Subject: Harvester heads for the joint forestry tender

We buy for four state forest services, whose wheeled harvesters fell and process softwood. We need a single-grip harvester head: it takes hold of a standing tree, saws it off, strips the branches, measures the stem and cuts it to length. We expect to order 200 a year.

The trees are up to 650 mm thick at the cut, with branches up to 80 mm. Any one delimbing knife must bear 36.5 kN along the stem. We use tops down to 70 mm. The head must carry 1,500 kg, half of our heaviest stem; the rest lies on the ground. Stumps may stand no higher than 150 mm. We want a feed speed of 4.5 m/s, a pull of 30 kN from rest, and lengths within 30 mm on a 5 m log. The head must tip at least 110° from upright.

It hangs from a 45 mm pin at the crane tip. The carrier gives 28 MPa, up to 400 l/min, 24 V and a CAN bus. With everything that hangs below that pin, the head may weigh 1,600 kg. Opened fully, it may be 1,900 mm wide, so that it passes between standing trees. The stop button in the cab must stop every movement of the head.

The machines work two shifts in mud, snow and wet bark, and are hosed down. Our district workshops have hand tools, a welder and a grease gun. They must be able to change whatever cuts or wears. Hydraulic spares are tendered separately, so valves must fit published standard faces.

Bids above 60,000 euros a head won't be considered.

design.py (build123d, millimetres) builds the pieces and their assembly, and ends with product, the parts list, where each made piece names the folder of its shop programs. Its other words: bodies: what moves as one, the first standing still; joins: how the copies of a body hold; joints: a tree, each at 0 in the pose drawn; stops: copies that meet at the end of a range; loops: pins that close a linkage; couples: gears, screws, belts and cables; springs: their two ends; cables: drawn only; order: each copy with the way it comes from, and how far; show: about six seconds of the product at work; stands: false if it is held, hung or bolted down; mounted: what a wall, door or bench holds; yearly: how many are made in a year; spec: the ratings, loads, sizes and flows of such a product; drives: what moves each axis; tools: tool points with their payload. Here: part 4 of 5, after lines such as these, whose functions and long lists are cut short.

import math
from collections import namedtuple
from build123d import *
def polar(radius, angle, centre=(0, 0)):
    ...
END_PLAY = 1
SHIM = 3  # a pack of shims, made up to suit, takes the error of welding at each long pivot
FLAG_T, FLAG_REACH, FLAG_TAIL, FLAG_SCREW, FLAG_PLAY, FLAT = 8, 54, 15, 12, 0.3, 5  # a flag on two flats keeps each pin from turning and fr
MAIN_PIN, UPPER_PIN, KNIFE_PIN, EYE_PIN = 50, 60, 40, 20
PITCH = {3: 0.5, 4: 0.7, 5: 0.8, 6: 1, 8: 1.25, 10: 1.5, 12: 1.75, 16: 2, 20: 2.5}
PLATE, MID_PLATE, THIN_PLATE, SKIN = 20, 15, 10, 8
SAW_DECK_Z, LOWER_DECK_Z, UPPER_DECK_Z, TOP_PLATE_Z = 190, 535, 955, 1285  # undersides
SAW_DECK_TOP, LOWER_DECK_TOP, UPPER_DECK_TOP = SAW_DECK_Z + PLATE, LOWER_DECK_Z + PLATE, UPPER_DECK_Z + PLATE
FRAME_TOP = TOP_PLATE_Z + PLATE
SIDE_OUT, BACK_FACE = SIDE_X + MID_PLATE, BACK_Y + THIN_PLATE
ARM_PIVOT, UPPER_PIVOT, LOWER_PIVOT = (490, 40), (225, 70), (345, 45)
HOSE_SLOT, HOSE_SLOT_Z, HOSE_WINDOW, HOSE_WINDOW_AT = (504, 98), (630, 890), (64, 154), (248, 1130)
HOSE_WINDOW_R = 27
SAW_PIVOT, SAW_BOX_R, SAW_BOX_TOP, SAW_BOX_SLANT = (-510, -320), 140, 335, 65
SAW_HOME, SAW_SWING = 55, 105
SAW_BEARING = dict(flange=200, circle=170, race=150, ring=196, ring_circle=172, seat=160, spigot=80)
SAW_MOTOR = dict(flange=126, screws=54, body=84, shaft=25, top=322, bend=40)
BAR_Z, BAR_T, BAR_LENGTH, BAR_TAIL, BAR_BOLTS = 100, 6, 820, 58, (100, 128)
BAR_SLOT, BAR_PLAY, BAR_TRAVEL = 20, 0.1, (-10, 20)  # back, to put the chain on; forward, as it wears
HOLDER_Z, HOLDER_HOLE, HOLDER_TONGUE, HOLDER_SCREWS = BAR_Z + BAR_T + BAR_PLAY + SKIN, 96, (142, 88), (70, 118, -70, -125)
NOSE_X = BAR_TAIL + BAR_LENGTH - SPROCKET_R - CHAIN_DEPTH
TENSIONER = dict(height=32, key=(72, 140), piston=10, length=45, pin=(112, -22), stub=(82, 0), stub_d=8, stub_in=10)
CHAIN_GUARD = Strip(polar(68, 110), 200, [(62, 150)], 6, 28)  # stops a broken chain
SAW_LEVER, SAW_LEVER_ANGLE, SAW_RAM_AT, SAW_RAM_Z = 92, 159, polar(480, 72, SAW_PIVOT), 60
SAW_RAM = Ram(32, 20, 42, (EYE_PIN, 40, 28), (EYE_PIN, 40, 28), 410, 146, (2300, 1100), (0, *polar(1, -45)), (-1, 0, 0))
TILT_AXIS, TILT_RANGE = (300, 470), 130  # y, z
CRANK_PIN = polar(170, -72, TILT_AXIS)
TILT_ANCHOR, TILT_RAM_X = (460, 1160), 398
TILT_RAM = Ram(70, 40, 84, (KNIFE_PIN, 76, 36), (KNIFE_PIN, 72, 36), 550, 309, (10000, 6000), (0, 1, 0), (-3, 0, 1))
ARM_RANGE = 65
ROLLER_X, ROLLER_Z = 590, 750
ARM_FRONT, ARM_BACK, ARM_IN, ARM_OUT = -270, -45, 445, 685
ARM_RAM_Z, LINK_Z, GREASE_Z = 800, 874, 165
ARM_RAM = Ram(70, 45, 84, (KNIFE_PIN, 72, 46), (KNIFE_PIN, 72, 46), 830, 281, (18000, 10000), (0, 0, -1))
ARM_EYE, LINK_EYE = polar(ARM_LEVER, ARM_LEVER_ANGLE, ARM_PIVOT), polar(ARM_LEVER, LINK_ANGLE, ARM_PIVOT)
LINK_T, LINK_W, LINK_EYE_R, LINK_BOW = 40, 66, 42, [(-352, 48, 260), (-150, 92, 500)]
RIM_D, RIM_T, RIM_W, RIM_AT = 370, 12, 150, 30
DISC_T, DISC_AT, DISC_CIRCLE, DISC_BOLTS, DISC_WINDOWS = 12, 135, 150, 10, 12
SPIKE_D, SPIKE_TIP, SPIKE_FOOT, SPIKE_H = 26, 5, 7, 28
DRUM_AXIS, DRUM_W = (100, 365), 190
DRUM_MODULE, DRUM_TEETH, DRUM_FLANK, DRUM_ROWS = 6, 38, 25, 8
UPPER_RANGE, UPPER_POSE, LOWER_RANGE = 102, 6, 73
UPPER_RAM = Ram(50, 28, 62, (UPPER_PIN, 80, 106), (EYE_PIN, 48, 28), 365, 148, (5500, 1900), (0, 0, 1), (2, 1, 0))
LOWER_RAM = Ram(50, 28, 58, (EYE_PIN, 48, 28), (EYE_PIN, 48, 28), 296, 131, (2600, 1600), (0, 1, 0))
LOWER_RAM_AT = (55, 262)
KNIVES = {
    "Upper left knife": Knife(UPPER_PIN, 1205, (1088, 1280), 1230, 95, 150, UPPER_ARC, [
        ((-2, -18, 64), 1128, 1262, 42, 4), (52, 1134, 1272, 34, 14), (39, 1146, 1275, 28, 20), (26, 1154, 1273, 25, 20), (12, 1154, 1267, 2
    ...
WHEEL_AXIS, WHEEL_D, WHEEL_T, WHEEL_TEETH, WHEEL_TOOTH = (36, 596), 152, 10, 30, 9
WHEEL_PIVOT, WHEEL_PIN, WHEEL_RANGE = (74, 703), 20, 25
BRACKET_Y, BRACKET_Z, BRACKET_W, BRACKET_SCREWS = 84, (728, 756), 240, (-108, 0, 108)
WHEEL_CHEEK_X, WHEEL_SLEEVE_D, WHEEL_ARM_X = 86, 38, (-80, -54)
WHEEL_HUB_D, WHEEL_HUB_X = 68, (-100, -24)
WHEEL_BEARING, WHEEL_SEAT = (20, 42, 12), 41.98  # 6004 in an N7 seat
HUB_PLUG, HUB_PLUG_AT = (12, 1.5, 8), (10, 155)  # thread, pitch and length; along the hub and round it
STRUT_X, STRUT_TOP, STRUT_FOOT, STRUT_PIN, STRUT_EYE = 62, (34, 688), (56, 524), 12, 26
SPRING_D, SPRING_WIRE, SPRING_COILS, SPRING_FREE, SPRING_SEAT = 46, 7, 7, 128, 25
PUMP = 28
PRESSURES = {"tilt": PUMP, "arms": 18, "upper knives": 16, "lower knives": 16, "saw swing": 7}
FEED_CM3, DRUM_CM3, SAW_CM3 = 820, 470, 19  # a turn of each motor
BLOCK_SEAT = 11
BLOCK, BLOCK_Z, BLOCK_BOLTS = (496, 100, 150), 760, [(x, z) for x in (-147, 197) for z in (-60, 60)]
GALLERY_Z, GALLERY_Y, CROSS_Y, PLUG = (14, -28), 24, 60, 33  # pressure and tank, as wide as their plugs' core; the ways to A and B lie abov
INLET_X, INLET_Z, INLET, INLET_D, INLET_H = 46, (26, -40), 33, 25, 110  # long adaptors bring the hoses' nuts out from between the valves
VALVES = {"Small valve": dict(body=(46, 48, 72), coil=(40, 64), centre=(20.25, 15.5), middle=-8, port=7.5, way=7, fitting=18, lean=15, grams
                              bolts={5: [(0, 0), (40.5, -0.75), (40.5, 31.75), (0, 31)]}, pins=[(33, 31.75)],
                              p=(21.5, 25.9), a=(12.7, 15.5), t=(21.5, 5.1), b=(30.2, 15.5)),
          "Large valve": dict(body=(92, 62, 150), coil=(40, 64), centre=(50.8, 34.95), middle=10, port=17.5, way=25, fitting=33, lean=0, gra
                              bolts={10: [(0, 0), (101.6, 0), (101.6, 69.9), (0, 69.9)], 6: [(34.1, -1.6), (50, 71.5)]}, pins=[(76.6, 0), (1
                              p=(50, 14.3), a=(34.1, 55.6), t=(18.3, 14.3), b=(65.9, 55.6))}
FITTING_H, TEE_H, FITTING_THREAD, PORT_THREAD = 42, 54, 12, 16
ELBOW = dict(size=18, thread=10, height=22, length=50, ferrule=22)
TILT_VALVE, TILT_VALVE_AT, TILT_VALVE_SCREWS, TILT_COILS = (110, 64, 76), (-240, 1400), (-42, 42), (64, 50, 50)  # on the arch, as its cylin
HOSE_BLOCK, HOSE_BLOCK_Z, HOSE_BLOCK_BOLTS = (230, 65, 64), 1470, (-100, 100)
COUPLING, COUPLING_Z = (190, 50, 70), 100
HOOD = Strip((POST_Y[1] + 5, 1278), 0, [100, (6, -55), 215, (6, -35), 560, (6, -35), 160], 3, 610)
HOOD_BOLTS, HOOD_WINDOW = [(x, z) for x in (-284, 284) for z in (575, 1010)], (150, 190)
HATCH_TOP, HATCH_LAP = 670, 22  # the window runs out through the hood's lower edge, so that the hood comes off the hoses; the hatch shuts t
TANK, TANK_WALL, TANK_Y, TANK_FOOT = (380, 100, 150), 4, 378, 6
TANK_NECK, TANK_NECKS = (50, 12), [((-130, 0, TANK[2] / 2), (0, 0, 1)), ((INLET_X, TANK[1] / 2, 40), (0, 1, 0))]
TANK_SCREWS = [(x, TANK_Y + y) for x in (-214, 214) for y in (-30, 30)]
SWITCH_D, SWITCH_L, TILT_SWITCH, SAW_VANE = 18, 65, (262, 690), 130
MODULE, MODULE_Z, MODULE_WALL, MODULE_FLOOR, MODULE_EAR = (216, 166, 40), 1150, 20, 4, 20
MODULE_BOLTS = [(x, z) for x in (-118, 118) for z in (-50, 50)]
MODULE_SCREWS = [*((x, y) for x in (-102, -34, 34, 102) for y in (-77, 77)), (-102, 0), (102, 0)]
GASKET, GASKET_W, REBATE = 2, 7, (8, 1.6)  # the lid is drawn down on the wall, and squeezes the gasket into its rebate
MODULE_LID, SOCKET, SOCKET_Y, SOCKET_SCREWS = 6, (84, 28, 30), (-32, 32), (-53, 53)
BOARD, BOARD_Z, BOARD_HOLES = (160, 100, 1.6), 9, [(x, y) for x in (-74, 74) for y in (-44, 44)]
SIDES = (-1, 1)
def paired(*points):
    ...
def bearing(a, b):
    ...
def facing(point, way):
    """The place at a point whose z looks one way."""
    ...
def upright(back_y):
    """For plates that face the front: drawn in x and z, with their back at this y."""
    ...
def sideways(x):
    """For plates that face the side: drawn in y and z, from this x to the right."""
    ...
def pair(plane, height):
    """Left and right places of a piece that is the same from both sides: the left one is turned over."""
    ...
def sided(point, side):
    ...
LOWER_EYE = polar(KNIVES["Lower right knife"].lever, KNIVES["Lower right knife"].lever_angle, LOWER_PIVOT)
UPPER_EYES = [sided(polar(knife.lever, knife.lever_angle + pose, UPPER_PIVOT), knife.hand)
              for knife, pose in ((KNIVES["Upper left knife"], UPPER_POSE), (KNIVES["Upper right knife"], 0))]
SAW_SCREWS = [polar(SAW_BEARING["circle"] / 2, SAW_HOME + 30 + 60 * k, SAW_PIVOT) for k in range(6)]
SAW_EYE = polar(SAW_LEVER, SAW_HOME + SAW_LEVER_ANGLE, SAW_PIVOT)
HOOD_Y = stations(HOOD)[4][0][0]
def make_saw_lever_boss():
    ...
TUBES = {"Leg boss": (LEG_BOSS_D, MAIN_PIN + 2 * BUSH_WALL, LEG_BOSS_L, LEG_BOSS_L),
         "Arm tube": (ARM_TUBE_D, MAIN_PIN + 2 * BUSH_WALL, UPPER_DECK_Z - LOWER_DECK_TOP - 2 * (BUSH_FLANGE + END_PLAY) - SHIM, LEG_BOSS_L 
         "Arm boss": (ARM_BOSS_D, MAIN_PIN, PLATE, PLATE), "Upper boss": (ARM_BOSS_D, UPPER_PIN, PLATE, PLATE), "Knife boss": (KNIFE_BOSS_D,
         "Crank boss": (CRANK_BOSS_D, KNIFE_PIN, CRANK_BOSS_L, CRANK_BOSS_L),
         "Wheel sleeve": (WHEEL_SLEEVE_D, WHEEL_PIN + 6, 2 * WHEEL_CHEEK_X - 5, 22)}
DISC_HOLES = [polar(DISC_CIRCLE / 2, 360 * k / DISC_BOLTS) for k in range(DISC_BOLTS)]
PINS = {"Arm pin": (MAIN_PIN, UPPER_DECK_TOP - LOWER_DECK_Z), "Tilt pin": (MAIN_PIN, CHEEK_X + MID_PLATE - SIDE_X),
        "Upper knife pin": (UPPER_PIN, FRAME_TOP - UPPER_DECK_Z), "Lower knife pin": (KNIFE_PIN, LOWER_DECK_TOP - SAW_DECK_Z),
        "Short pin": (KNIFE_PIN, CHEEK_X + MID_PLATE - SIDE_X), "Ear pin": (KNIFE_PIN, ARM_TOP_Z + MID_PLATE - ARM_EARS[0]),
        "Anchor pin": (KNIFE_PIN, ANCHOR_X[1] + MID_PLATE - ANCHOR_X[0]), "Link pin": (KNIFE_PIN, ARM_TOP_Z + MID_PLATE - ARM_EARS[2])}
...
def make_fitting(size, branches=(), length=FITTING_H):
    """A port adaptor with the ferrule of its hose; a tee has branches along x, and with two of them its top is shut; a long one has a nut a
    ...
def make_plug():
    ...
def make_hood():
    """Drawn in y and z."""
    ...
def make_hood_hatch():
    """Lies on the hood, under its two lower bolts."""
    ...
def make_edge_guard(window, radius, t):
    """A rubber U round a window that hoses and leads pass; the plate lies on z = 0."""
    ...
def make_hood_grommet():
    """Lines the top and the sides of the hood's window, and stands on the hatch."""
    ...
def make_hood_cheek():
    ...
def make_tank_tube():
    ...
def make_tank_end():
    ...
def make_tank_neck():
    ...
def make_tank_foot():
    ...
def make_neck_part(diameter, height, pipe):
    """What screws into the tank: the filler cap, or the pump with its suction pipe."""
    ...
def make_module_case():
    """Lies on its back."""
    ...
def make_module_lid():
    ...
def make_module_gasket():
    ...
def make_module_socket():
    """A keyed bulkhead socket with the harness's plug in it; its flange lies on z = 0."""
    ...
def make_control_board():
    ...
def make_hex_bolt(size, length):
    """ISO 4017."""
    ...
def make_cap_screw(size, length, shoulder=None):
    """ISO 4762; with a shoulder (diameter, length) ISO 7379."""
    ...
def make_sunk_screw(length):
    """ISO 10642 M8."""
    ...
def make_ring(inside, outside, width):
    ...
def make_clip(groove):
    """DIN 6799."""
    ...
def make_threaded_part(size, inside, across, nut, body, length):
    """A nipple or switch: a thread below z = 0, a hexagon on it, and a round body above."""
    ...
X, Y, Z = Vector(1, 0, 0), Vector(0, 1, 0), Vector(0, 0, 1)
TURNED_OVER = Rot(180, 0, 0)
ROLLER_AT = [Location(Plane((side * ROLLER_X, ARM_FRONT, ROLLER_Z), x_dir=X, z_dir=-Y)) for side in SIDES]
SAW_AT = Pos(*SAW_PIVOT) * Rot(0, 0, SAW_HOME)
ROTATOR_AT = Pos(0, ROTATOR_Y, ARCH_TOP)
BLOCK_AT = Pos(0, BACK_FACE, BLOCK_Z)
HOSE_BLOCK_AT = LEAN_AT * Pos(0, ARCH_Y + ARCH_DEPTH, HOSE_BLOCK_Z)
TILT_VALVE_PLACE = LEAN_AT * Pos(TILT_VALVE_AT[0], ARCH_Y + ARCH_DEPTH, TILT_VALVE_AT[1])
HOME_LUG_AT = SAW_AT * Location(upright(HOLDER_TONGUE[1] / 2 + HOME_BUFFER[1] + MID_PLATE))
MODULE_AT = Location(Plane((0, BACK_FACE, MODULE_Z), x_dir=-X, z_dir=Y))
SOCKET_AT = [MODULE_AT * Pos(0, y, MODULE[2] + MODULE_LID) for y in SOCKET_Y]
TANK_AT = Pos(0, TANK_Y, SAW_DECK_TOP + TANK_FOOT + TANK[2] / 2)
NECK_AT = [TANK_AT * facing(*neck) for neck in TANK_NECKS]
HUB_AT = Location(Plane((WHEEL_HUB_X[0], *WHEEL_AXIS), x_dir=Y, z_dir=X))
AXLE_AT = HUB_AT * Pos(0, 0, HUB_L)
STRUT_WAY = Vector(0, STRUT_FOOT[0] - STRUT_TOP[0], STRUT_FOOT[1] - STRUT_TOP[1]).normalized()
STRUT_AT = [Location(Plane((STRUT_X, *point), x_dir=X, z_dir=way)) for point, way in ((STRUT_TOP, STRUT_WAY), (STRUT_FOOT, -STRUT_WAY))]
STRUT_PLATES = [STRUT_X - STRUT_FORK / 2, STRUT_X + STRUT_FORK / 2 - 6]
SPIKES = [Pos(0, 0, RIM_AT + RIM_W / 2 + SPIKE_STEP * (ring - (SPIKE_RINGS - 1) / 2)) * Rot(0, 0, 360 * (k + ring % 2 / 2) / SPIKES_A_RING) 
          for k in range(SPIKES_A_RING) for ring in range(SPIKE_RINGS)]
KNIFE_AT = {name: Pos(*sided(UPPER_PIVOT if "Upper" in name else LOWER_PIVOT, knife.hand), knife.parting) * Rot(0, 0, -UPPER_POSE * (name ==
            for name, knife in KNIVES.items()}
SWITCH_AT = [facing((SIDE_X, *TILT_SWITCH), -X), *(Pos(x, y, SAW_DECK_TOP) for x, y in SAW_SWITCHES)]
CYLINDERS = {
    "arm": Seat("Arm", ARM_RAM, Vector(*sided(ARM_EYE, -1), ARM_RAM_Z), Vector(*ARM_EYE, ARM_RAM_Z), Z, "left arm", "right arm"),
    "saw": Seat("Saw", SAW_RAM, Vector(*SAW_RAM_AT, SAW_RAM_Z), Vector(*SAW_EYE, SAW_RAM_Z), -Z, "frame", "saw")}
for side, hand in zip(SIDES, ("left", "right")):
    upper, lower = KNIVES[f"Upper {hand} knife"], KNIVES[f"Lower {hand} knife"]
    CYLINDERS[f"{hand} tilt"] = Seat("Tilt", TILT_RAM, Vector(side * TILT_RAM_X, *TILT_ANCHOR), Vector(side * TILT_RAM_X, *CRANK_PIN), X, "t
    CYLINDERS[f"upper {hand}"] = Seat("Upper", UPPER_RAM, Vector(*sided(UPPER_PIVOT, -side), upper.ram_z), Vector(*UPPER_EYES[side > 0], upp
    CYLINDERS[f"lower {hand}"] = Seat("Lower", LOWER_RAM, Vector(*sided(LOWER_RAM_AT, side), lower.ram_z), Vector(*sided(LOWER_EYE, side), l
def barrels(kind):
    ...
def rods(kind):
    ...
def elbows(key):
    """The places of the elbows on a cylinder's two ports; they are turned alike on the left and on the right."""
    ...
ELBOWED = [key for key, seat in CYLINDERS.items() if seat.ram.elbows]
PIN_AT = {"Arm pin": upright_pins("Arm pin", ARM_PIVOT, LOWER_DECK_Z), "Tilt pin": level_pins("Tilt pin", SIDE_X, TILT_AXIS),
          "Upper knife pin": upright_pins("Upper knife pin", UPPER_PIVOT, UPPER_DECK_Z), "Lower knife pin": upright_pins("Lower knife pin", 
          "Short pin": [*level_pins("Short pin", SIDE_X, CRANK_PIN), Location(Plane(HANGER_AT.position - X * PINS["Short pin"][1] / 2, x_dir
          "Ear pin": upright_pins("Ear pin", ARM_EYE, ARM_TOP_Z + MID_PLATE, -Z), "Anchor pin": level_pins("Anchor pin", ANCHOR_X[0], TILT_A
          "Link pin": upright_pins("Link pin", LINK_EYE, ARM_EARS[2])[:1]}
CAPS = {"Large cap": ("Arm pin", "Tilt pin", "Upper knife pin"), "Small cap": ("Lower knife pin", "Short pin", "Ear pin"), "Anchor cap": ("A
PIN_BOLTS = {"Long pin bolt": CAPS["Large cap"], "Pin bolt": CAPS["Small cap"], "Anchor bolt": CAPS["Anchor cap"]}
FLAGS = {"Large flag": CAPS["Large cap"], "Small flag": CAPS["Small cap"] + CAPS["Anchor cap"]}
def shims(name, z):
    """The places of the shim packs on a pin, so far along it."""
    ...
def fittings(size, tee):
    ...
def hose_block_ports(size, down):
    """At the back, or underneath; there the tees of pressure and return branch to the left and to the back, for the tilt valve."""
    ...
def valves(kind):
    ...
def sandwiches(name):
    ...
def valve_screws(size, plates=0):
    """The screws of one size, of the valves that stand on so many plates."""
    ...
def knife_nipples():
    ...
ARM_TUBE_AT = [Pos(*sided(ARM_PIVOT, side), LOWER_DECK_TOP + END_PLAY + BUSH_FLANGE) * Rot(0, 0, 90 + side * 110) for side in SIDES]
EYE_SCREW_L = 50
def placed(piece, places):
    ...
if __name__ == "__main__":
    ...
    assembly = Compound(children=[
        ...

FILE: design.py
        *placed(make_ring(MAIN_PIN + 0.2, 62, SHIM), shims("Arm pin", PINS["Arm pin"][1] - PLATE - SHIM - END_PLAY) + shims("Tilt pin", MID_PLATE)),  # Large shim
        *placed(make_ring(KNIFE_PIN + 0.2, 50, SHIM), shims("Lower knife pin", PINS["Lower knife pin"][1] - PLATE - SHIM - END_PLAY)),  # Small shim
        # ---- measuring unit
        Location(upright(BRACKET_Y + MID_PLATE)) * make_bracket_bar(),  # Bracket bar-1
        *placed(make_bracket_cheek(), pair(sideways(WHEEL_CHEEK_X), THIN_PLATE)),  # Bracket cheek
        *placed(make_cap_screw(10, 30), [facing((x, BRACKET_Y, sum(BRACKET_Z) / 2), -Y) for x in BRACKET_SCREWS]),  # Bracket screw
        facing((-TUBES["Wheel sleeve"][2] / 2, *WHEEL_PIVOT), X) * make_wheel_sleeve(),  # Wheel sleeve-1
        *placed(make_sleeve_bush(), [facing((side * TUBES["Wheel sleeve"][2] / 2, *WHEEL_PIVOT), side * X) for side in SIDES]),  # Sleeve bush
        *placed(make_wheel_arm(), [sideways(x) for x in WHEEL_ARM_X]),  # Wheel arm
        *placed(make_spring_lever(), [sideways(x) for x in STRUT_PLATES]),  # Spring lever
        facing((WHEEL_CHEEK_X + THIN_PLATE, *WHEEL_PIVOT), X) * make_wheel_pin(),  # Wheel pin-1
        Location(Plane((WHEEL_CHEEK_X + THIN_PLATE - CLIP_PINS["Wheel pin"][1], *WHEEL_PIVOT), x_dir=Y, z_dir=-X)) * make_clip(12),  # Wheel clip-1
        HUB_AT * make_wheel_hub(),  # Wheel hub-1
        HUB_AT * facing(HUB_PLUG_SEAT, HUB_PLUG_WAY) * make_hub_plug(),  # Hub plug-1
        *placed(make_ring(27.5, *WHEEL_BEARING[1:]), [AXLE_AT * Pos(0, 0, -z) for z in (HUB_SEATS[0], AXLE_L)]),  # Wheel bearing outer
        *placed(make_ring(WHEEL_BEARING[0], 27, WHEEL_BEARING[2]), [AXLE_AT * Pos(0, 0, -z) for z in (HUB_SEATS[0], AXLE_L)]),  # Wheel bearing inner
        AXLE_AT * Pos(0, 0, -sum(HUB_SEATS)) * make_wheel_spacer(),  # Wheel spacer-1
        AXLE_AT * make_wheel_axle(),  # Wheel axle-1
        Pos(-WHEEL_T / 2 - WHEEL_HUB_X[1], 0, 0) * AXLE_AT * make_measuring_wheel(),  # Measuring wheel-1
        *placed(make_cap_screw(6, 20), [Pos(WHEEL_T / 2 - WHEEL_HUB_X[1], 0, 0) * AXLE_AT * Pos(x, y) for x, y in WHEEL_SCREWS]),  # Wheel screw
        AXLE_AT * Pos(0, 0, -AXLE_L) * TURNED_OVER * make_encoder_magnet(),  # Encoder magnet-1
        AXLE_AT * Pos(0, 0, -AXLE_L - 7) * TURNED_OVER * make_sunk_screw(20),  # Magnet screw-1
        HUB_AT * TURNED_OVER * make_encoder(),  # Encoder-1
        *placed(make_cap_screw(5, 16), [HUB_AT * Pos(x, y, -5) * TURNED_OVER for x, y in HUB_SCREWS]),  # Encoder screw
        STRUT_AT[0] * make_spring_rod(),  # Spring rod-1
        STRUT_AT[1] * make_spring_seat(),  # Spring seat-1
        STRUT_AT[1] * Pos(0, 0, SPRING_SEAT) * make_wheel_spring(),  # Wheel spring-1
        *placed(make_strut_pin(), [facing((STRUT_X + STRUT_FORK / 2, *point), X) for point in (STRUT_TOP, STRUT_FOOT)]),  # Strut pin
        *placed(make_clip(9), [Plane((STRUT_X + STRUT_FORK / 2 - CLIP_PINS["Strut pin"][1], *point), x_dir=Y, z_dir=-X) for point in (STRUT_TOP, STRUT_FOOT)]),  # Strut clip
        # ---- saw
        SAW_AT * make_saw_bearing_housing(),  # Saw bearing housing-1
        SAW_AT * make_saw_bearing_ring(),  # Saw bearing ring-1
        *placed(make_cap_screw(10, 35), [Pos(x, y, SAW_DECK_TOP) for x, y in SAW_SCREWS]),  # Saw bearing screw
        SAW_AT * make_saw_motor_case(),  # Saw motor case-1
        SAW_AT * make_saw_motor_shaft(),  # Saw motor shaft-1
        *placed(make_cap_screw(10, 30), [SAW_AT * Pos(0, side * SAW_MOTOR["screws"], SAW_BEARING["seat"] + 14) for side in SIDES]),  # Saw motor screw
        SAW_AT * make_sprocket(),  # Sprocket-1
        SAW_AT * Pos(0, 0, BAR_Z - 5) * make_ring(8.4, 24, 2),  # Sprocket washer-1
        SAW_AT * Pos(0, 0, BAR_Z - 5) * TURNED_OVER * make_hex_bolt(8, 20),  # Sprocket bolt-1
        SAW_AT * Pos(0, 0, HOLDER_Z) * make_bar_holder(),  # Bar holder-1
        SAW_AT * Pos(0, 0, HOLDER_Z - CHAIN_GUARD.height) * make_chain_guard(),  # Chain guard-1
        Pos(*SAW_EYE, HOLDER_Z) * TURNED_OVER * make_saw_lever_boss(),  # Saw lever boss-1
        *placed(make_cap_screw(10, 30), [SAW_AT * Pos(x, y, HOLDER_Z) * TURNED_OVER for x, y in HOLDER_HOLES]),  # Holder screw
        SAW_AT * Pos(0, 0, HOLDER_Z - SKIN) * make_bar_pad(),  # Bar pad-1
        SAW_AT * make_tensioner_body(),  # Tensioner body-1
        SAW_AT * make_tensioner_piston(),  # Tensioner piston-1
        SAW_AT * Pos(0, 0, BAR_Z) * make_saw_bar(),  # Saw bar-1
        SAW_AT * Pos(NOSE_X, 0, BAR_Z + BAR_T / 2 - 1) * make_nose_wheel(),  # Nose wheel-1
        SAW_AT * Pos(0, 0, BAR_Z + BAR_T / 2) * make_saw_chain(),  # Saw chain-1
        *placed(make_hex_bolt(12, 60), [SAW_AT * Pos(x, y, TENSIONER_Z) * TURNED_OVER for x, y in BAR_HOLES]),  # Bar bolt
        *placed(make_barrel(SAW_RAM), barrels("Saw")),  # Saw barrel
        *placed(make_ram_rod(SAW_RAM), rods("Saw")),  # Saw rod
        *placed(make_cap_screw(16, 52, (EYE_PIN, 30)), [Pos(*point, SAW_RAM_Z - 15) * TURNED_OVER for point in (SAW_RAM_AT, SAW_EYE)]),  # Saw eye screw
        # ---- hydraulics and electrics
        BLOCK_AT * make_valve_block(),  # Valve block-1
        *placed(make_cap_screw(10, 100), [BLOCK_AT * facing((x, BLOCK[1] - BLOCK_SEAT, z), Y) for x, z in BLOCK_BOLTS]),  # Block screw
        *placed(make_plug(), [BLOCK_AT * facing((side * BLOCK[0] / 2, GALLERY_Y, z), side * X) for side in SIDES for z in GALLERY_Z]),  # Gallery plug
        *placed(make_pressure_valve(), sandwiches("Reducing valve")),  # Reducing valve
        *placed(make_pressure_valve(), sandwiches("Relief valve")),  # Relief valve
        *placed(make_valve("Small valve"), valves("Small valve")),  # Small valve
        *placed(make_valve("Large valve"), valves("Large valve")),  # Large valve
        *placed(make_cap_screw(5, 95), valve_screws(5, 1)),  # Small valve screw
        *placed(make_cap_screw(5, 140), valve_screws(5, 2)),  # Stack screw
        *placed(make_cap_screw(10, 75), valve_screws(10)),  # Large valve screw
        *placed(make_cap_screw(6, 70), valve_screws(6)),  # Middle valve screw
        *placed(make_fitting(18), fittings(18, False) + hose_block_ports(18, False) + hose_block_ports(18, True)),  # Small fitting
        *placed(make_fitting(18, [1]), fittings(18, True)),  # Small tee
        *placed(make_fitting(INLET), fittings(INLET, False) + hose_block_ports(INLET, False)),  # Large fitting
        *placed(make_fitting(INLET, SIDES), fittings(INLET, True)),  # Large tee
        *placed(make_fitting(INLET, length=INLET_H), [BLOCK_AT * facing((INLET_X, BLOCK[1], z), Y) for z in INLET_Z]),  # Main fitting
        *placed(make_fitting(INLET, [1]), hose_block_ports(INLET, True)),  # Main tee
        *placed(make_elbow(), [place for key in ELBOWED for place in elbows(key)]),  # Hose elbow
        TILT_VALVE_PLACE * make_tilt_valve(),  # Tilt valve-1
        *placed(make_cap_screw(10, 80), [TILT_VALVE_PLACE * facing((x, TILT_VALVE[1], 0), Y) for x in TILT_VALVE_SCREWS]),  # Tilt valve screw
        HOSE_BLOCK_AT * make_hose_block(),  # Hose block-1
        *placed(make_cap_screw(12, 80), [HOSE_BLOCK_AT * facing((x, HOSE_BLOCK[1], 0), Y) for x in HOSE_BLOCK_BOLTS]),  # Hose block screw
        Location(sideways(-HOOD.height / 2)) * make_hood(),  # Hood-1
        Location(Plane((INLET_X, HOOD_Y, BLOCK_Z), x_dir=X, z_dir=Y)) * make_hood_grommet(),  # Hood grommet-1
        Location(upright(HOOD_Y + 2 * HOOD.t)) * make_hood_hatch(),  # Hood hatch-1
        *placed(make_edge_guard(HOSE_WINDOW, HOSE_WINDOW_R, THIN_PLATE), [Location(upright(BACK_FACE)) * Pos(at) for at in paired(HOSE_WINDOW_AT)]),  # Window grommet
        *placed(make_edge_guard(HOSE_SLOT, HOSE_WINDOW_R, THIN_PLATE), [Location(upright(BACK_FACE)) * Pos(0, z) for z in HOSE_SLOT_Z]),  # Slot grommet
        *placed(make_hood_cheek(), pair(sideways(HOOD.height / 2), HOOD.t)),  # Hood cheek
        *placed(make_hex_bolt(12, 25), [facing((x, HOOD_Y + HOOD.t * (1 + (z < HATCH_TOP)), z), Y) for x, z in HOOD_BOLTS]),  # Hood bolt
        TANK_AT * make_tank_tube(),  # Tank tube-1
        *placed(make_tank_end(), [TANK_AT * place for place in pair(sideways(TANK[0] / 2), TANK_WALL)]),  # Tank end
        *placed(make_tank_neck(), NECK_AT),  # Tank neck
        Pos(0, TANK_Y, SAW_DECK_TOP) * make_tank_foot(),  # Tank foot-1
        *placed(make_hex_bolt(10, 25), [Pos(x, y, SAW_DECK_TOP + TANK_FOOT) for x, y in TANK_SCREWS]),  # Tank bolt
        NECK_AT[0] * Pos(0, 0, TANK_NECK[1]) * make_neck_part(52, 70, TANK[2]),  # Oil pump-1
        NECK_AT[1] * Pos(0, 0, TANK_NECK[1]) * make_neck_part(54, 22, 20),  # Filler cap-1
        *placed(make_threaded_part(SWITCH_D, 17, 24, 4, SWITCH_D, SWITCH_L - 17), SWITCH_AT[:1]),  # Tilt switch
        *placed(make_threaded_part(SWITCH_D, 35, 24, 4, SWITCH_D, SWITCH_L - 35), SWITCH_AT[1:]),  # Saw switch
        MODULE_AT * make_module_case(),  # Module case-1
        MODULE_AT * Pos(0, 0, BOARD_Z) * make_control_board(),  # Control board-1
        *placed(make_cap_screw(3, 6), [MODULE_AT * Pos(x, y, BOARD_Z + BOARD[2]) for x, y in BOARD_HOLES]),  # Board screw
        MODULE_AT * Pos(0, 0, MODULE[2] - (GASKET + REBATE[1]) / 2) * make_module_gasket(),  # Module gasket-1
        MODULE_AT * Pos(0, 0, MODULE[2]) * make_module_lid(),  # Module lid-1
        *placed(make_cap_screw(5, 16), [MODULE_AT * Pos(x, y, MODULE[2] + MODULE_LID) for x, y in MODULE_SCREWS]),  # Module lid screw
        *placed(make_cap_screw(6, 16), [MODULE_AT * Pos(x, y, 2 * MODULE_FLOOR) for x, y in MODULE_BOLTS]),  # Module screw
        *placed(make_module_socket(), SOCKET_AT),  # Module socket
        *placed(make_cap_screw(5, 12), [place * Pos(x, 0, 5) for place in SOCKET_AT for x in SOCKET_SCREWS]),  # Socket screw
    ])


# ================================================================ the product
def names(piece, *numbers):
    """Names of copies; each number is one copy or a range of them."""
    return [f"{piece}-{n}" for number in numbers for n in (number if isinstance(number, range) else [number])]


def share(piece, count, k):
    """The k-th lot of so many copies, counting from 0."""
    return names(piece, range(k * count + 1, (k + 1) * count + 1))


def made(material, finish, *pieces):
    return {name: {"folder": name.lower().replace(" ", "_"), "material": material, "finish": finish} for name in pieces}


def bought(name, finish, **pieces):
    """The parts of a bought unit, with their grams."""
    return {piece.replace("_", " "): {"bought": name, "finish": finish, "material": "steel", "grams": grams} for piece, grams in pieces.items()}


def thread(male, size, start, end, pitch=None):
    return {"male": male, "d": size, "pitch": pitch or PITCH[size], "from": list(start), "to": list(end)}


def screwed_in(name, finish, grams, size, pitch, length, start=0, **more):
    return {"bought": name, "finish": finish, "material": "steel", "grams": grams, "threads": [thread(True, size, (0, 0, -start), (0, 0, -length), pitch)], **more}


S355, ALLOY, BRONZE = "structural steel S355", "alloy steel 42CrMo4", "phosphor bronze"
BLACK, YELLOW, GREY, BARE, WORN, ZINC = "#303338 paint", "#d99c14 paint", "#6a645a paint", "steel", "#6b5346 paint", "zinc steel"
PIECES = {
    **made(S355, GREY, "Saw floor", "Saw wall", "Saw deck", "Saw cheek", "Throat bar", "Front plate", "Lower deck", "Upper deck", "Top plate", "Deck rim",
           "Arm boss", "Upper boss", "Knife boss", "Knife lug", "Buffer bracket", "Bay guard", "Saw lid"),
    **made(S355, BLACK, "Side plate", "Tilt cheek", "Tilt web", "Lower back plate", "Upper back plate", "Post", "Motor wall", "Bay wall", "Cross bar", "Spine",
           "Spine back", "Fork rib", "Crank boss", "Home lug",
           "Tapped ram lug", "Plain ram lug", "Strut lug", "Lid post", "Saw anchor", "Hood post", "Chain guard"),
    **made(S355, BLACK, "Arch front", "Arch back", "Arch band", "Leg band", "Arch roof", "Leg", "Leg boss", "Anchor lug", "Rotator plate", "Arm tube", "Arm bottom plate", "Arm top plate",
           "Arm ear", "Link lug", "Motor plate", "Arm wall", "Arm cover", "Arm back", "Roller disc", "Bracket bar", "Bracket cheek", "Wheel sleeve",
           "Wheel arm", "Spring lever", "Wheel hub", "Bar holder", "Saw lever boss", "Tank tube", "Tank end", "Tank neck", "Tank foot"),
    **made("wear steel 450 HB", BLACK, "Timing link"),
    **made(S355, WORN, "Roller rim", "Wear strip"), **made("bolt steel 23MnB4", WORN, "Spike"),
    **made(S355, YELLOW, "Left guard", "Right guard", "Guard rib"), **made("mild steel S235", YELLOW, "Hood", "Hood cheek", "Hood hatch"),
    **made(S355, ZINC, "Large cap", "Small cap", "Anchor cap", "Large flag", "Small flag", "Bar pad", "Valve block", "Hose block"),
    **made(ALLOY, WORN, "Fixed knife", "Frame roller", *KNIVES),  # the moving knives come from the foundry quenched and tempered
    **made(ALLOY, BARE, *PINS), **made("steel C45", ZINC, "Wheel pin", "Strut pin", "Wheel axle", "Wheel spacer", "Spring rod", "Spring seat"),
    **made("wear steel 450 HB", ZINC, "Measuring wheel"), **made(BRONZE, "bronze", *BUSHES), **made("spring steel", "#a02420 paint", "Wheel spring"),
    **made("aluminium 6061-T6", "aluminium", "Module case"), **made("aluminium 5052-H32", "aluminium", "Module lid"),
    **made("rubber NBR", "black rubber", "Module gasket"), **made("FR4", "green plastic", "Control board"),
    **bought("rotator, hydraulic vane motor 3 kNm 28 MPa with relief valves", BLACK, Rotator_rotor=24000, Rotator_stator=34000),
    **bought("braked hanger link 45 mm", BLACK, Hanger_link=12000),
    **bought("multi quick coupling, 5 hoses and a 24 V CAN plug", ZINC, Crane_coupling=4000),
    **bought(f"radial piston wheel motor {FEED_CM3} cm3 35 MPa with shock valves", BLACK, Feed_motor_case=36000, Feed_motor_hub=14000),
    **bought(f"heavy-duty orbital motor {DRUM_CM3} cm3 35 MPa with shock valves, case drain and splined shaft ISO 14 8x42x48", BLACK, Frame_motor_case=15000, Frame_motor_shaft=4000),
    **bought(f"bent-axis saw motor {SAW_CM3} cm3 45 kW with flow limiter and make-up valve", BLACK, Saw_motor_case=7000, Saw_motor_shaft=600),
    **bought("sealed slewing bearing for saw motor, with two oil ducts", BARE, Saw_bearing_housing=4800, Saw_bearing_ring=3800),
    **bought("harvester saw bar 820 mm 0.404 inch with nose sprocket", YELLOW, Saw_bar=3000, Nose_wheel=90),
    **bought("hydraulic cylinder 10 x 30 in a chain tensioner for harvester bars with a 20 mm slot, with check valve and bleed screw", ZINC, Tensioner_body=1350, Tensioner_piston=40),
    **bought("shim pack DIN 988 50 x 62", BARE, Large_shim=25), **bought("shim pack DIN 988 40 x 50", BARE, Small_shim=16),
    **bought("harvester saw chain 0.404 inch gauge 2.0", "blackened steel", Saw_chain=600),
    **bought("rim sprocket 0.404 inch 13 teeth, bore 20 with keyway", BARE, Sprocket=500),
    **bought("washer ISO 7093 M8", ZINC, Sprocket_washer=6),
    **bought("magnet ring for hub encoder", BARE, Encoder_magnet=25), **bought("magnetic hub encoder 5 V, two channels", ZINC, Encoder=300),
    **bought("solenoid valve 4/3 ISO 4401-03 24 V 8 W 60 l/min, with orifice insert", BLACK, Small_valve=VALVES["Small valve"]["grams"]),
    **bought("proportional valve 4/3 ISO 4401-07 24 V 8 W 400 l/min, internal pilot", BLACK, Large_valve=VALVES["Large valve"]["grams"]),
    **bought("sandwich pressure reducing and relieving valve ISO 4401-03", ZINC, Reducing_valve=1200),
    **bought("sandwich valve ISO 4401-03, pilot-operated checks with port relief 22 MPa and make-up valves from A and B to tank", ZINC, Relief_valve=1400),
    **bought("monoblock solenoid valve 4/3 with float solenoid, port relief 28 MPa and make-up valves to tank, 24 V 8 W 160 l/min", BLACK, Tilt_valve=4500),
    **{name: {"bought": f"rubber grommet strip, U-profile for {t} mm plate", "finish": "black rubber", "material": "rubber", "grams": grams}
       for name, t, grams in (("Hood grommet", HOOD.t, 30), ("Window grommet", THIN_PLATE, 25), ("Slot grommet", THIN_PLATE, 70))},
    "Buffer": {"bought": "rubber buffer 60 x 35 with M12 insert", "finish": "black rubber", "material": "rubber", "grams": 150, "threads": [thread(False, 12, (0, 0, 0), (0, 0, 18))]},
    "Home buffer": {**screwed_in("rubber buffer 25 x 20 with M6 stud", "black rubber", 20, 6, 1, MID_PLATE), "material": "rubber"},
    "Eye screw": screwed_in("hex socket shoulder screw ISO 7379 20 x 50", "blackened steel", 230, 16, 2, EYE_SCREW_L + 22, EYE_SCREW_L),
    "Saw eye screw": screwed_in("hex socket shoulder screw ISO 7379 20 x 30", "blackened steel", 180, 16, 2, 52, 30),
    "Grease nipple": screwed_in("grease nipple DIN 71412 M8x1", ZINC, 5, 8, 1, 5.5),
    "Hub plug": screwed_in("taper screw plug DIN 906 M12x1.5", ZINC, 6, *HUB_PLUG),
    "Gallery plug": screwed_in("screw plug DIN 908 M33x2", ZINC, 120, PLUG, 2, FITTING_THREAD),
    "Small fitting": screwed_in("hose fitting M18x1.5", ZINC, 90, 18, 1.5, FITTING_THREAD),
    "Small tee": screwed_in("swivel tee fitting M18x1.5", ZINC, 140, 18, 1.5, FITTING_THREAD),
    "Hose elbow": screwed_in("swivel elbow hose fitting M18x1.5", ZINC, 130, ELBOW["size"], 1.5, ELBOW["thread"]),
    "Large fitting": screwed_in("hose fitting M33x2", ZINC, 280, INLET, 2, FITTING_THREAD),
    "Large tee": screwed_in("swivel tee fitting M33x2", ZINC, 450, INLET, 2, FITTING_THREAD),
    "Main fitting": screwed_in("long hose fitting M33x2", ZINC, 560, INLET, 2, FITTING_THREAD),
    "Main tee": screwed_in("swivel run tee fitting M33x2", ZINC, 400, INLET, 2, FITTING_THREAD),
    "Oil pump": screwed_in("chain oil metering pump 24 V 8 W with weighted suction hose", ZINC, 700, PLUG, 2, FITTING_THREAD),
    "Filler cap": screwed_in("filler cap M33x2 with one-way breather", "black plastic", 50, PLUG, 2, FITTING_THREAD),
    "Tilt switch": screwed_in("inductive switch M18x1 24 V", "brass", 90, SWITCH_D, 1, 17),
    "Saw switch": screwed_in("inductive switch M18x1 24 V, long thread", "brass", 90, SWITCH_D, 1, 35),
    "Stack screw": screwed_in("hex socket screw M5x140 12.9, from a bolt kit for sandwich valves", "blackened steel", 23, 5, 0.8, 140, 118),
    "Socket screw": screwed_in("hex socket sealing screw M5x12 with O-ring", "stainless steel", 3, 5, 0.8, 12),
    "Module socket": {"bought": "sealed 40-pin bulkhead connector with flange gasket", "finish": "black plastic", "material": "PA6-GF30", "grams": 110},
    "Wheel bearing outer": {"bought": "BEARING 6004"}, "Wheel bearing inner": {"bought": "BEARING 6004"},
    # Class 10.9 or better; every screw is set with thread-locking compound.
    **{name: {"bought": size} for size, kinds in {
        "ISO4017 M8x20": ["Sprocket bolt"], "ISO4017 M10x25": ["Tank bolt"], "ISO4017 M12x25": ["Anchor bolt", "Hood bolt"], "ISO4017 M12x30": ["Buffer bolt"],
        "ISO4017 M12x20": ["Flag screw"], "ISO4017 M12x60": ["Bar bolt"], "ISO4017 M16x30": ["Guard bolt"], "ISO4017 M16x35": ["Pin bolt", "Side screw"],
        "ISO4017 M16x40": ["Long pin bolt"], "ISO4762 M16x55": ["Rotator bolt"], "ISO4762 M6x70": ["Middle valve screw"],
        "ISO4762 M3x6": ["Board screw"], "ISO4762 M5x16": ["Encoder screw", "Module lid screw"], "ISO4762 M5x95": ["Small valve screw"],
        "ISO4762 M6x16": ["Module screw"], "ISO4762 M6x20": ["Wheel screw"], "ISO4762 M10x30": ["Bracket screw", "Saw motor screw", "Holder screw"],
        "ISO4762 M10x35": ["Saw bearing screw"], "ISO4762 M10x70": ["Coupling screw"], "ISO4762 M10x75": ["Large valve screw"],
        "ISO4762 M10x80": ["Tilt valve screw"], "ISO4762 M10x100": ["Block screw"],
        "ISO4762 M12x35": ["Feed motor screw", "Frame motor screw"], "ISO4762 M12x80": ["Hose block screw"],
        "ISO4762 M16x30": ["Roller screw"], "ISO4762 M16x35": ["Knife screw"], "ISO10642 M8x20": ["Lid screw", "Magnet screw"], "DIN6799 9": ["Strut clip"], "DIN6799 12": ["Wheel clip"]}.items() for name in kinds}}
for seat in CYLINDERS.values():
    label = f"hydraulic cylinder {seat.ram.bore}/{seat.ram.rod} x {seat.ram.stroke} 28 MPa" + " with position sensor" * (seat.kind == "Upper")
    PIECES |= bought(label, BLACK, **{f"{seat.kind}_barrel": seat.ram.grams[0]}) | bought(label, "chrome", **{f"{seat.kind}_rod": seat.ram.grams[1]})
    if seat.ram.elbows:
        PIECES[f"{seat.kind} barrel"]["threads"] = [thread(False, ELBOW["size"], port, port - Vector(seat.ram.ports) * (ELBOW["thread"] + 1), 1.5) for port in ram_ports(seat.ram)]
for name in ("Knife screw", "Roller screw", "Feed motor screw", "Guard bolt"):
    PIECES[name]["finish"] = "blackened steel"

PIECES["Feed motor hub"]["threads"] = [thread(False, 16, (x, y, DISC_AT), (x, y, DISC_AT - 21)) for x, y in DISC_HOLES]
PIECES["Hanger link"]["threads"] = [*(thread(False, 10, (side * 35, 48, COUPLING_Z), (side * 35, 24, COUPLING_Z)) for side in SIDES),
                                    thread(False, FLAG_SCREW, *((PINS["Short pin"][1] / 2 - depth, 0, FLAG_REACH) for depth in (0, 18)))]
PIECES["Saw bearing ring"]["threads"] = [thread(False, 10, (x, y, RING_Z), (x, y, RING_Z + 18)) for x, y in HOLDER_HOLES]
PIECES["Saw motor shaft"]["threads"] = [thread(False, 8, (0, 0, BAR_Z - 2.5), (0, 0, BAR_Z + 17.5))]
PIECES["Saw bearing housing"]["threads"] = [
    *(thread(False, 10, (*point, SAW_DECK_Z), (*point, SAW_DECK_Z - 16)) for point in (polar(SAW_BEARING["circle"] / 2, 30 + 60 * k) for k in range(6))),
    *(thread(False, 10, (0, y, SAW_BEARING["seat"]), (0, y, SAW_BEARING["seat"] - 22)) for y in (-SAW_MOTOR["screws"], SAW_MOTOR["screws"]))]

HANDS = ("left", "right")


def pin_set(pin, k):
    """The k-th copy of a pin, with its flag, cap, bolt and flag screw."""
    def pick(table):
        piece, kinds = next(item for item in table.items() if pin in item[1])
        return f"{piece}-{sum(len(PIN_AT[other]) for other in kinds[:kinds.index(pin)]) + k + 1}"
    return [f"{pin}-{k + 1}", *(pick(table) for table in (FLAGS, CAPS, PIN_BOLTS, {"Flag screw": list(PINS)}))]


def ram_parts(key):
    seat = CYLINDERS[key]
    n = [other for other in CYLINDERS if CYLINDERS[other].kind == seat.kind].index(key) + 1
    return [f"{seat.kind} barrel-{n}", f"{seat.kind} rod-{n}"]


def ram_elbows(key):
    return share("Hose elbow", 2, ELBOWED.index(key)) if key in ELBOWED else []


def hub_bushes(k):
    return share("Upper bush", 2, k) if k < 2 else share("Knife bush", 2, k - 2)


def arm_ears(k):
    return [*names("Arm ear", k + 1, k + 3), ("Link lug-1", "Arm ear-5")[k]]


def arm_plates(k):
    return [f"{piece}-{k + 1}" for piece in ("Arm tube", "Arm bottom plate", "Arm top plate", "Motor plate", "Arm wall", "Arm cover", "Arm back", "Wear strip")]


SPIKE_COUNT, GUARDS = len(SPIKES), ("Left guard-1", "Right guard-1")
ARCH = ["Arch front-1", "Arch back-1", "Arch roof-1", "Rotator plate-1", *(f"{piece}-{n}" for piece in ("Arch band", "Leg band", "Leg", "Leg boss") for n in (1, 2)), *names("Anchor lug", range(1, 5))]
BODIES = {
    "hanger": ["Hanger link-1", "Rotator stator-1", "Crane coupling-1", *names("Coupling screw", 1, 2), *pin_set("Short pin", 2)],
    "tilt frame": [*ARCH, *names("Main bush", 1, 2), *names("Grease nipple", 7, 8), "Rotator rotor-1", *names("Rotator bolt", range(1, 7)), *pin_set("Anchor pin", 0), *pin_set("Anchor pin", 1),
                   "Hose block-1", *names("Hose block screw", 1, 2), *names("Large fitting", 3, 4), *names("Main tee", 1, 2), *names("Small fitting", 5, 6),
                   "Tilt valve-1", *names("Tilt valve screw", 1, 2)],
    "timing link": ["Timing link-1", *names("Link bush", 1, 2), *names("Grease nipple", 9, 10)],
    "frame roller": ["Frame roller-1", *names("Frame motor shaft", 1, 2)],
    "wheel arm": ["Wheel sleeve-1", "Wheel hub-1", "Hub plug-1", "Encoder-1", "Strut pin-1", "Strut clip-1", *names("Encoder screw", 1, 2, 3),
                  *(f"{piece}-{n}" for piece in ("Sleeve bush", "Wheel arm", "Spring lever", "Wheel bearing outer") for n in (1, 2))],
    "measuring wheel": ["Measuring wheel-1", "Wheel axle-1", "Wheel spacer-1", "Encoder magnet-1", "Magnet screw-1", *names("Wheel bearing inner", 1, 2), *names("Wheel screw", range(1, 7))],
    "spring rod": ["Spring rod-1"], "spring seat": ["Spring seat-1", "Wheel spring-1"],
    "saw": ["Saw bearing ring-1", "Bar holder-1", "Saw lever boss-1", "Chain guard-1", "Saw chain-1", "Saw eye screw-2", *names("Holder screw", range(1, 5)), "Bar pad-1", "Tensioner body-1", *names("Bar bolt", 1, 2)],
    "saw bar": ["Saw bar-1"], "tensioner piston": ["Tensioner piston-1"],
    "sprocket": ["Saw motor shaft-1", "Sprocket-1", "Sprocket washer-1", "Sprocket bolt-1"], "nose wheel": ["Nose wheel-1"]}
for k, hand in enumerate(HANDS):
    BODIES[f"{hand} arm"] = [*arm_plates(k), *arm_ears(k), *share("Main bush", 2, k + 1), f"Grease nipple-{k + 5}", GUARDS[k], f"Guard rib-{k + 1}", *share("Guard bolt", 3, k),
                             f"Feed motor case-{k + 1}", *share("Feed motor screw", 8, k), *pin_set("Ear pin", k), *pin_set("Link pin", 0) * (k == 0)]
    BODIES[f"{hand} roller"] = [f"Feed motor hub-{k + 1}", f"Roller rim-{k + 1}", f"Roller disc-{k + 1}", *share("Spike", SPIKE_COUNT, k), *share("Roller screw", DISC_BOLTS, k)]
for k, name in enumerate(KNIVES):
    BODIES[name.lower()] = [f"{name}-1", *hub_bushes(k), f"Grease nipple-{k + 1}", f"Eye screw-{k + 1}"]
for key in CYLINDERS:
    BODIES[f"{key} barrel"], BODIES[f"{key} rod"] = [ram_parts(key)[0], *ram_elbows(key)], ram_parts(key)[1:]

# MAG fillet welds; the spikes are stud welded.
WELDS = {"Saw wall-1": ["Saw floor-1", "Saw deck-1", "Saw cheek-1"],
         "Saw deck-1": ["Saw cheek-1", "Throat bar-1", "Front plate-1", "Spine-1", "Spine back-1", "Saw anchor-1", "Home lug-1", *names("Lid post", range(1, 5)), *names("Knife boss", 1, 2),
                        *names("Side plate", 1, 2), *names("Motor wall", 1, 2)],
         "Front plate-1": ["Lower deck-1", "Upper deck-1", "Top plate-1", *(f"{piece}-{n}" for piece in ("Motor wall", "Bay wall", "Bay guard", "Strut lug") for n in (1, 2))],
         "Lower deck-1": ["Spine-1", "Spine back-1", "Lower back plate-1", *names("Knife boss", 3, 4), *(f"{piece}-{n}" for piece in ("Arm boss", "Side plate", "Tilt web", "Bay wall") for n in (1, 2))],
         "Upper deck-1": ["Lower back plate-1", "Upper back plate-1", *names("Arm boss", 3, 4), *names("Upper boss", 1, 2),
                          *(f"{piece}-{n}" for piece in ("Side plate", "Deck rim", "Post", "Buffer bracket") for n in (1, 2))],
         "Top plate-1": ["Upper back plate-1", *names("Post", 1, 2), *names("Knife lug", 1, 2)],
         "Lower back plate-1": [*names("Side plate", 1, 2), *names("Hood post", 1, 3)], "Upper back plate-1": [*names("Post", 1, 2), *names("Hood post", 2, 4)],
         "Spine-1": [*names("Tapped ram lug", 1, 2), *names("Plain ram lug", 1, 2)], "Spine back-1": ["Spine-1", *names("Tapped ram lug", 1, 2), *names("Plain ram lug", 1, 2)],
         "Cross bar-1": names("Bay wall", 1, 2),
         "Arch front-1": ["Arch roof-1", "Rotator plate-1", *names("Arch band", 1, 2), *names("Leg band", 1, 2), *names("Leg", 1, 2)],
         "Arch back-1": ["Arch roof-1", "Rotator plate-1", *names("Arch band", 1, 2), *names("Leg band", 1, 2), *names("Leg", 1, 2), *names("Anchor lug", range(1, 5))],
         "Bracket bar-1": names("Bracket cheek", 1, 2), "Wheel sleeve-1": [*names("Wheel arm", 1, 2), *names("Spring lever", 1, 2)], "Wheel hub-1": names("Wheel arm", 1, 2),
         "Bar holder-1": ["Saw lever boss-1", "Chain guard-1"], "Hood-1": names("Hood cheek", 1, 2), "Tank tube-1": ["Tank foot-1", *names("Tank end", 1, 2), *names("Tank neck", 1, 2)]}
for k in range(2):
    tube, bottom, top, motor_plate, wall, cover, back, strip = arm_plates(k)
    WELDS |= {tube: [bottom, top, *arm_ears(k)], motor_plate: [bottom, top, wall, cover], back: [bottom, top, cover], wall: [bottom, top, strip],
              f"Tilt web-{k + 1}": [f"Side plate-{k + 1}", f"Tilt cheek-{k + 1}"], f"Leg-{k + 1}": [f"Leg boss-{k + 1}"], GUARDS[k]: [f"Guard rib-{k + 1}"],
              **{rib: [f"{piece}-{k + 1}" for piece in ("Side plate", "Tilt web", "Tilt cheek")] for rib in share("Fork rib", 2, k)}, f"Crank boss-{k + 1}": [f"Side plate-{k + 1}"],
              f"Roller rim-{k + 1}": [f"Roller disc-{k + 1}", *share("Spike", SPIKE_COUNT, k)]}
PRESSED = {"Timing link-1": names("Link bush", 1, 2), "Wheel sleeve-1": names("Sleeve bush", 1, 2),
           "Wheel hub-1": names("Wheel bearing outer", 1, 2), "Wheel axle-1": names("Wheel bearing inner", 1, 2),
           **{f"Leg boss-{k + 1}": [f"Main bush-{k + 1}"] for k in range(2)}, **{f"Arm tube-{k + 1}": share("Main bush", 2, k + 1) for k in range(2)},
           **{f"{name}-1": hub_bushes(k) for k, name in enumerate(KNIVES)}}
JOINS = [[a, b, how] for how, table in (("weld", WELDS), ("press", PRESSED)) for a, others in table.items() for b in others]


def hinge(name, on, moves, at, axis, span=None, **more):
    return {"name": name, "type": "hinge", "on": on, "moves": moves, "at": list(at), "axis": list(axis), **({"range": list(span)} if span else {}), **more}


JOINTS = [hinge("rotator", "hanger", "tilt frame", ROTATOR_AT.position, Z, (-150, 150)),
          hinge("tilt", "tilt frame", "frame", (0, *TILT_AXIS), X, (0, TILT_RANGE)),
          hinge("arms", "frame", "right arm", (*ARM_PIVOT, ROLLER_Z), -Z, (0, ARM_RANGE)),
          hinge("left arm", "frame", "left arm", (*sided(ARM_PIVOT, -1), ROLLER_Z), Z),
          hinge("timing link", "right arm", "timing link", (*ARM_EYE, LINK_Z + LINK_T / 2), Z),
          hinge("frame roller", "frame", "frame roller", (0, *DRUM_AXIS), X),
          hinge("wheel arm", "frame", "wheel arm", (0, *WHEEL_PIVOT), X, (0, WHEEL_RANGE), holds_by="load"),
          hinge("measuring wheel", "wheel arm", "measuring wheel", (WHEEL_HUB_X[1] - AXLE_L / 2, *WHEEL_AXIS), X),
          hinge("spring seat", "frame", "spring seat", (STRUT_X, *STRUT_FOOT), X),
          {"name": "spring rod", "type": "slide", "on": "spring seat", "moves": "spring rod", "at": [STRUT_X, *STRUT_FOOT], "axis": list(STRUT_WAY)},
          hinge("saw swing", "frame", "saw", (*SAW_PIVOT, 150), -Z, (0, SAW_SWING)),
          hinge("saw chain", "frame", "sprocket", (*SAW_PIVOT, 170), -Z),
          # The chain stops the bar; a new one does so at 0.
          {"name": "chain tension", "type": "slide", "on": "saw", "moves": "tensioner piston", "at": list((SAW_AT * Pos(*TENSIONER["pin"], PISTON_Z)).position),
           "axis": [*polar(1, SAW_HOME), 0], "range": [BAR_TRAVEL[0], 0]},
          {"name": "saw bar", "type": "slide", "on": "saw", "moves": "saw bar", "at": [*polar(BAR_BOLTS[0], SAW_HOME, SAW_PIVOT), BAR_Z + BAR_T / 2], "axis": [*polar(1, SAW_HOME), 0]},
          hinge("nose wheel", "saw bar", "nose wheel", (*polar(NOSE_X, SAW_HOME, SAW_PIVOT), BAR_Z + BAR_T / 2), Z)]
LOOPS = [{"between": ["timing link", "left arm"], "at": [*sided(LINK_EYE, -1), LINK_Z + LINK_T / 2], "axis": list(Z)},
         {"between": ["spring rod", "wheel arm"], "at": [STRUT_X, *STRUT_TOP], "axis": list(X)},
         {"between": ["tensioner piston", "saw bar"], "at": list((SAW_AT * Pos(*TENSIONER["pin"], BAR_Z + BAR_T / 2)).position), "axis": list(Z)}]
for side, hand in zip(SIDES, HANDS):
    spare = UPPER_POSE * (side > 0)
    JOINTS += [hinge(f"{hand} roller", f"{hand} arm", f"{hand} roller", (side * ROLLER_X, ARM_FRONT, ROLLER_Z), side * Y),
               hinge(f"upper {hand} knife", "frame", f"upper {hand} knife", KNIFE_AT[f"Upper {hand} knife"].position, -side * Z, (-spare, UPPER_RANGE - spare)),
               hinge(f"lower {hand} knife", "frame", f"lower {hand} knife", KNIFE_AT[f"Lower {hand} knife"].position, -side * Z, (0, LOWER_RANGE))]
for key, seat in CYLINDERS.items():
    JOINTS += [hinge(f"{key} barrel", seat.on, f"{key} barrel", seat.base, seat.axis),
               {"name": f"{key} rod", "type": "slide", "on": f"{key} barrel", "moves": f"{key} rod", "at": list(seat.base), "axis": list((seat.eye - seat.base).normalized())}]
    LOOPS.append({"between": [f"{key} rod", seat.works], "at": list(seat.eye), "axis": list(seat.axis)})


def drive(joint, by, rated, peak, speed):
    # There are no friction brakes: a shut spool locks the oil
    return {"joint": joint, "by": by, "rated": round(rated), "peak": round(peak), "speed": round(speed), "brake": True}


def torques(ram, circuit, base, eye, pivot, turn, pulls=False):
    """N m of a cylinder at its shortest and at its longest lever; without a base it floats between two mirrored eyes."""
    force = PRESSURES[circuit] * math.pi / 4 * (ram.bore ** 2 - pulls * ram.rod ** 2)
    eyes = [polar(math.dist(pivot, eye), bearing(pivot, eye) + turn * k / 10, pivot) for k in range(11)]
    levers = [math.dist(pivot, at) * abs(math.sin(math.radians(bearing(at, base or sided(at, -1)) - bearing(at, pivot)))) for at in eyes]
    return force * min(levers) / 1000, force * max(levers) / 1000


def motor_torque(cm3, pressure):
    return cm3 * pressure / (2 * math.pi)


# Feed: two branches, each an arm motor in series with a frame motor, which share the pump's pressure. At mid height of the spikes
# both take 656 mm3 of oil for a mm of stem: 36.7 kN gross, and 394 l/min at 5 m/s.
ROLLER_R, DRUM_R, FEED_SPEED = (RIM_D + SPIKE_H) / 2, DRUM_MODULE * DRUM_TEETH / 2, 5000
ARM_SHARE, SAW_RATED = 2 / 3, 16  # of the pump's pressure; MPa for 45 kW
TENSION = PRESSURES["saw swing"] * math.pi / 4 * TENSIONER["piston"] ** 2  # N along the bar
TILT_TORQUES = torques(TILT_RAM, "tilt", TILT_ANCHOR, CRANK_PIN, TILT_AXIS, TILT_RANGE)
DRIVES = [drive("rotator", ["Rotator stator-1", "Rotator rotor-1"], 2500, 3000, 150),
          drive("tilt", ram_parts("left tilt"), *(2 * torque for torque in TILT_TORQUES), 55),
          drive("arms", ram_parts("arm"), *torques(ARM_RAM, "arms", None, ARM_EYE, ARM_PIVOT, -ARM_RANGE), 60),
          drive("frame roller", ["Frame motor case-1", "Frame motor shaft-1"], 2 * motor_torque(DRUM_CM3, (1 - ARM_SHARE) * PUMP), 2 * motor_torque(DRUM_CM3, PUMP),
                math.degrees(FEED_SPEED / DRUM_R)),
          drive("saw swing", ram_parts("saw"), *torques(SAW_RAM, "saw swing", SAW_RAM_AT, SAW_EYE, SAW_PIVOT, -SAW_SWING, pulls=True), 100),
          drive("chain tension", ["Tensioner body-1", "Tensioner piston-1"], TENSION, TENSION, 20),
          drive("saw chain", ["Saw motor case-1", "Saw motor shaft-1"], motor_torque(SAW_CM3, SAW_RATED), motor_torque(SAW_CM3, PUMP), 54600)]  # 40 m/s
UPPER_TORQUES = torques(UPPER_RAM, "upper knives", sided(UPPER_PIVOT, -1), sided(UPPER_EYES[0], -1), UPPER_PIVOT, -UPPER_RANGE)
LOWER_TORQUES = torques(LOWER_RAM, "lower knives", LOWER_RAM_AT, LOWER_EYE, LOWER_PIVOT, -LOWER_RANGE)
for k, hand in enumerate(HANDS):
    DRIVES += [drive(f"{hand} roller", [f"Feed motor case-{k + 1}", f"Feed motor hub-{k + 1}"], motor_torque(FEED_CM3, ARM_SHARE * PUMP), motor_torque(FEED_CM3, PUMP),
                     math.degrees(FEED_SPEED / ROLLER_R)),
               drive(f"upper {hand} knife", ram_parts(f"upper {hand}"), *UPPER_TORQUES, UPPER_RANGE), drive(f"lower {hand} knife", ram_parts(f"lower {hand}"), *LOWER_TORQUES, LOWER_RANGE)]


# ---------------------------------------------------------------- order of assembly
def put(copies, way=None, travel=300, **more):
    step = {"put": [copies] if isinstance(copies, str) else list(copies), **more}
    return step if way is None else {**step, "from": list(way), "travel": travel}


def lead(copies, *moves):
    """Puts copies in along several straight moves, given from their place outward."""
    return put(copies, path=[list(move) for move in moves])


def each(piece, way, travel=300, first=1):
    """The left copy from the left, and the right one from the right."""
    return [put(f"{piece}-{first + k}", sided(tuple(way), side), travel) for k, side in enumerate(SIDES)]


def aside(name, steps, *moves):
    return [{"group": name, "steps": steps}, lead(f"@{name}", *moves)]


def pinned(pin, k, *moves):
    """A pin goes in with its flag, cap and bolt on it, up to the flag; moves are its way beyond its seat."""
    along, (first, *head, screw) = PIN_AT[pin][k].z_axis.direction, pin_set(pin, k)
    return [*aside(f"{pin.lower()} {k + 1}", [put(first), *(put(name, along, 50) for name in head)], along * (PINS[pin][1] + 2), *moves), put(screw, along, 30)]


def screwed(piece, places, first=1, travel=90):
    """One step for each way that these copies come from."""
    ways = {}
    for n, place in enumerate(places, first):
        ways.setdefault(tuple(round(v, 4) + 0 for v in place.z_axis.direction), []).append(f"{piece}-{n}")
    return [put(copies, way, travel) for way, copies in ways.items()]


def frame_steps():
    return [put("Saw deck-1"), put(names("Knife boss", 1, 2), Z), put(["Saw anchor-1", "Home lug-1"], -Z), put(names("Lid post", range(1, 5)), Z), put("Throat bar-1", -Y), put("Spine-1", Z),
            *each("Tapped ram lug", X), *each("Plain ram lug", X), put("Spine back-1", Y), put("Front plate-1", Z), put(names("Strut lug", 1, 2), Y, 100), put(names("Motor wall", 1, 2), Z, 1200),
            put(names("Bay wall", 1, 2), Z, 900), put("Cross bar-1", Y), put("Lower deck-1", Y, 500),
            put([*names("Arm boss", 1, 2), *names("Knife boss", 3, 4)], Z), put(names("Side plate", 1, 2), Y), *each("Tilt web", X), *each("Crank boss", X),
            put(share("Fork rib", 2, 0), -X), put(share("Fork rib", 2, 1), X), *each("Tilt cheek", X),
            put(names("Bay guard", 1, 2), Z, 800), put("Lower back plate-1", Y), put("Upper deck-1", Y, 500),
            put([*names("Arm boss", 3, 4), *names("Upper boss", 1, 2)], Z), *each("Deck rim", Z), put(names("Post", 1, 2), Z, 400),
            put("Upper back plate-1", Y), put(names("Buffer bracket", 1, 2), Z), put("Top plate-1", Z), put(names("Knife lug", 1, 2), Z), put(names("Hood post", range(1, 5)), Y),
            put("Saw cheek-1", Z, 160), put("Saw wall-1", -Z, 400), put("Saw floor-1", -Z)]


def measuring_steps():
    axle = [put("Wheel axle-1"), put("Measuring wheel-1", X), put(names("Wheel screw", range(1, 7)), X)]
    bracket = [put("Bracket bar-1"), put(names("Bracket cheek", 1, 2), -Y)]
    return [put("Wheel sleeve-1"), put("Wheel arm-2", -X), put("Wheel arm-1", -X), put("Wheel hub-1", -X), put("Spring lever-1", X), put("Spring lever-2", X),
            *each("Sleeve bush", X), put(["Wheel bearing outer-1", "Wheel bearing inner-1"], X), put("Wheel spacer-1", -X), put(["Wheel bearing outer-2", "Wheel bearing inner-2"], -X),
            *aside("wheel", axle, 200 * X), put("Encoder magnet-1", -X), put("Magnet screw-1", -X), put("Encoder-1", -X), put(names("Encoder screw", 1, 2, 3), -X),
            *screwed("Hub plug", [HUB_AT * facing(HUB_PLUG_SEAT, HUB_PLUG_WAY)]),
            put("Spring rod-1", -Y), put("Strut pin-1", X), put("Strut clip-1", -Y), put("Wheel spring-1", STRUT_WAY), put("Spring seat-1", STRUT_WAY),
            *aside("bracket", bracket, 200 * Z), put("Wheel pin-1", X), put("Wheel clip-1", -Y)]


def saw_steps():
    holder = [put("Bar holder-1"), put(["Saw lever boss-1", "Chain guard-1"], -Z)]
    unit = [put(["Saw bearing housing-1", "Saw bearing ring-1"]), *aside("holder", holder, -200 * Z), put(names("Holder screw", range(1, 5)), -Z), put("Bar pad-1", -Z),
            put(["Saw bar-1", "Nose wheel-1"], -Z), put(["Tensioner body-1", "Tensioner piston-1"], -Z), put(names("Bar bolt", 1, 2), -Z)]
    return [put("Home buffer-1", HOME_LUG_AT.z_axis.direction), *aside("saw unit", unit, -2 * Z, polar(1100, -20) + (0,)), put(names("Saw bearing screw", range(1, 7)), Z, 160), put(names("Saw switch", 1, 2), Z, 180),
            put(["Saw motor case-1", "Saw motor shaft-1"], Z, 250), put(names("Saw motor screw", 1, 2), Z, 200),
            lead("Sprocket-1", -45 * Z, polar(500, -20) + (0,)), put("Sprocket washer-1", -Z), put("Sprocket bolt-1", -Z)]


def knife_steps(k, *moves):
    name = list(KNIVES)[k]
    low, high = hub_bushes(k)
    out = [(620 - KNIVES[name].ram_z) * Z, KNIVES[name].hand * 400 * X] if "Lower" in name else [(FRAME_TOP + 60 - KNIVES[name].ram_z) * Z]
    steps = [put(f"{name}-1"), put(low, -Z), put(high, Z), *screwed("Grease nipple", knife_nipples()[k:k + 1], k + 1)]
    return [*aside(name.lower(), steps, *moves), lead(f"Eye screw-{k + 1}", *out)]


def arm_steps(k):
    side, (tube, bottom, top, motor_plate, wall, cover, back, strip), (low, high) = SIDES[k], arm_plates(k), share("Main bush", 2, k + 1)
    nipple = ARM_TUBE_AT[k] * facing((0, 0, 0), X)
    weldment = [put(bottom), put(tube, Z, 450), *(put(ear, Z, 450) for ear in arm_ears(k)), put(motor_plate, -Y), put(wall, -side * X), put(cover, side * X), put(back, side * X), put(top, Z), put(strip, -side * X)]
    fittings = [put(low, -Z), put(high, Z), *screwed("Grease nipple", [nipple], k + 5), put([f"Feed motor case-{k + 1}", f"Feed motor hub-{k + 1}"], -Y), put(share("Feed motor screw", 8, k), -Y)]
    return [*aside(f"{HANDS[k]} arm", weldment + fittings, 500 * side * X), put(f"Large shim-{k + 1}", side * X), *pinned("Arm pin", k), *pinned("Ear pin", k, (300 * side, 300, 0))]


def roller_steps(k):
    roller = [put(f"Roller rim-{k + 1}"), put(f"Roller disc-{k + 1}", -Y), *screwed("Spike", [ROLLER_AT[k] * spike for spike in SPIKES], k * SPIKE_COUNT + 1)]
    guard = [put(f"Guard rib-{k + 1}"), put(GUARDS[k], -Y)]
    return [*aside(f"{HANDS[k]} guard", guard, -400 * Y), put(share("Guard bolt", 3, k), -Y),
            *aside(f"{HANDS[k]} roller", roller, -400 * Y), put(share("Roller screw", DISC_BOLTS, k), -Y)]
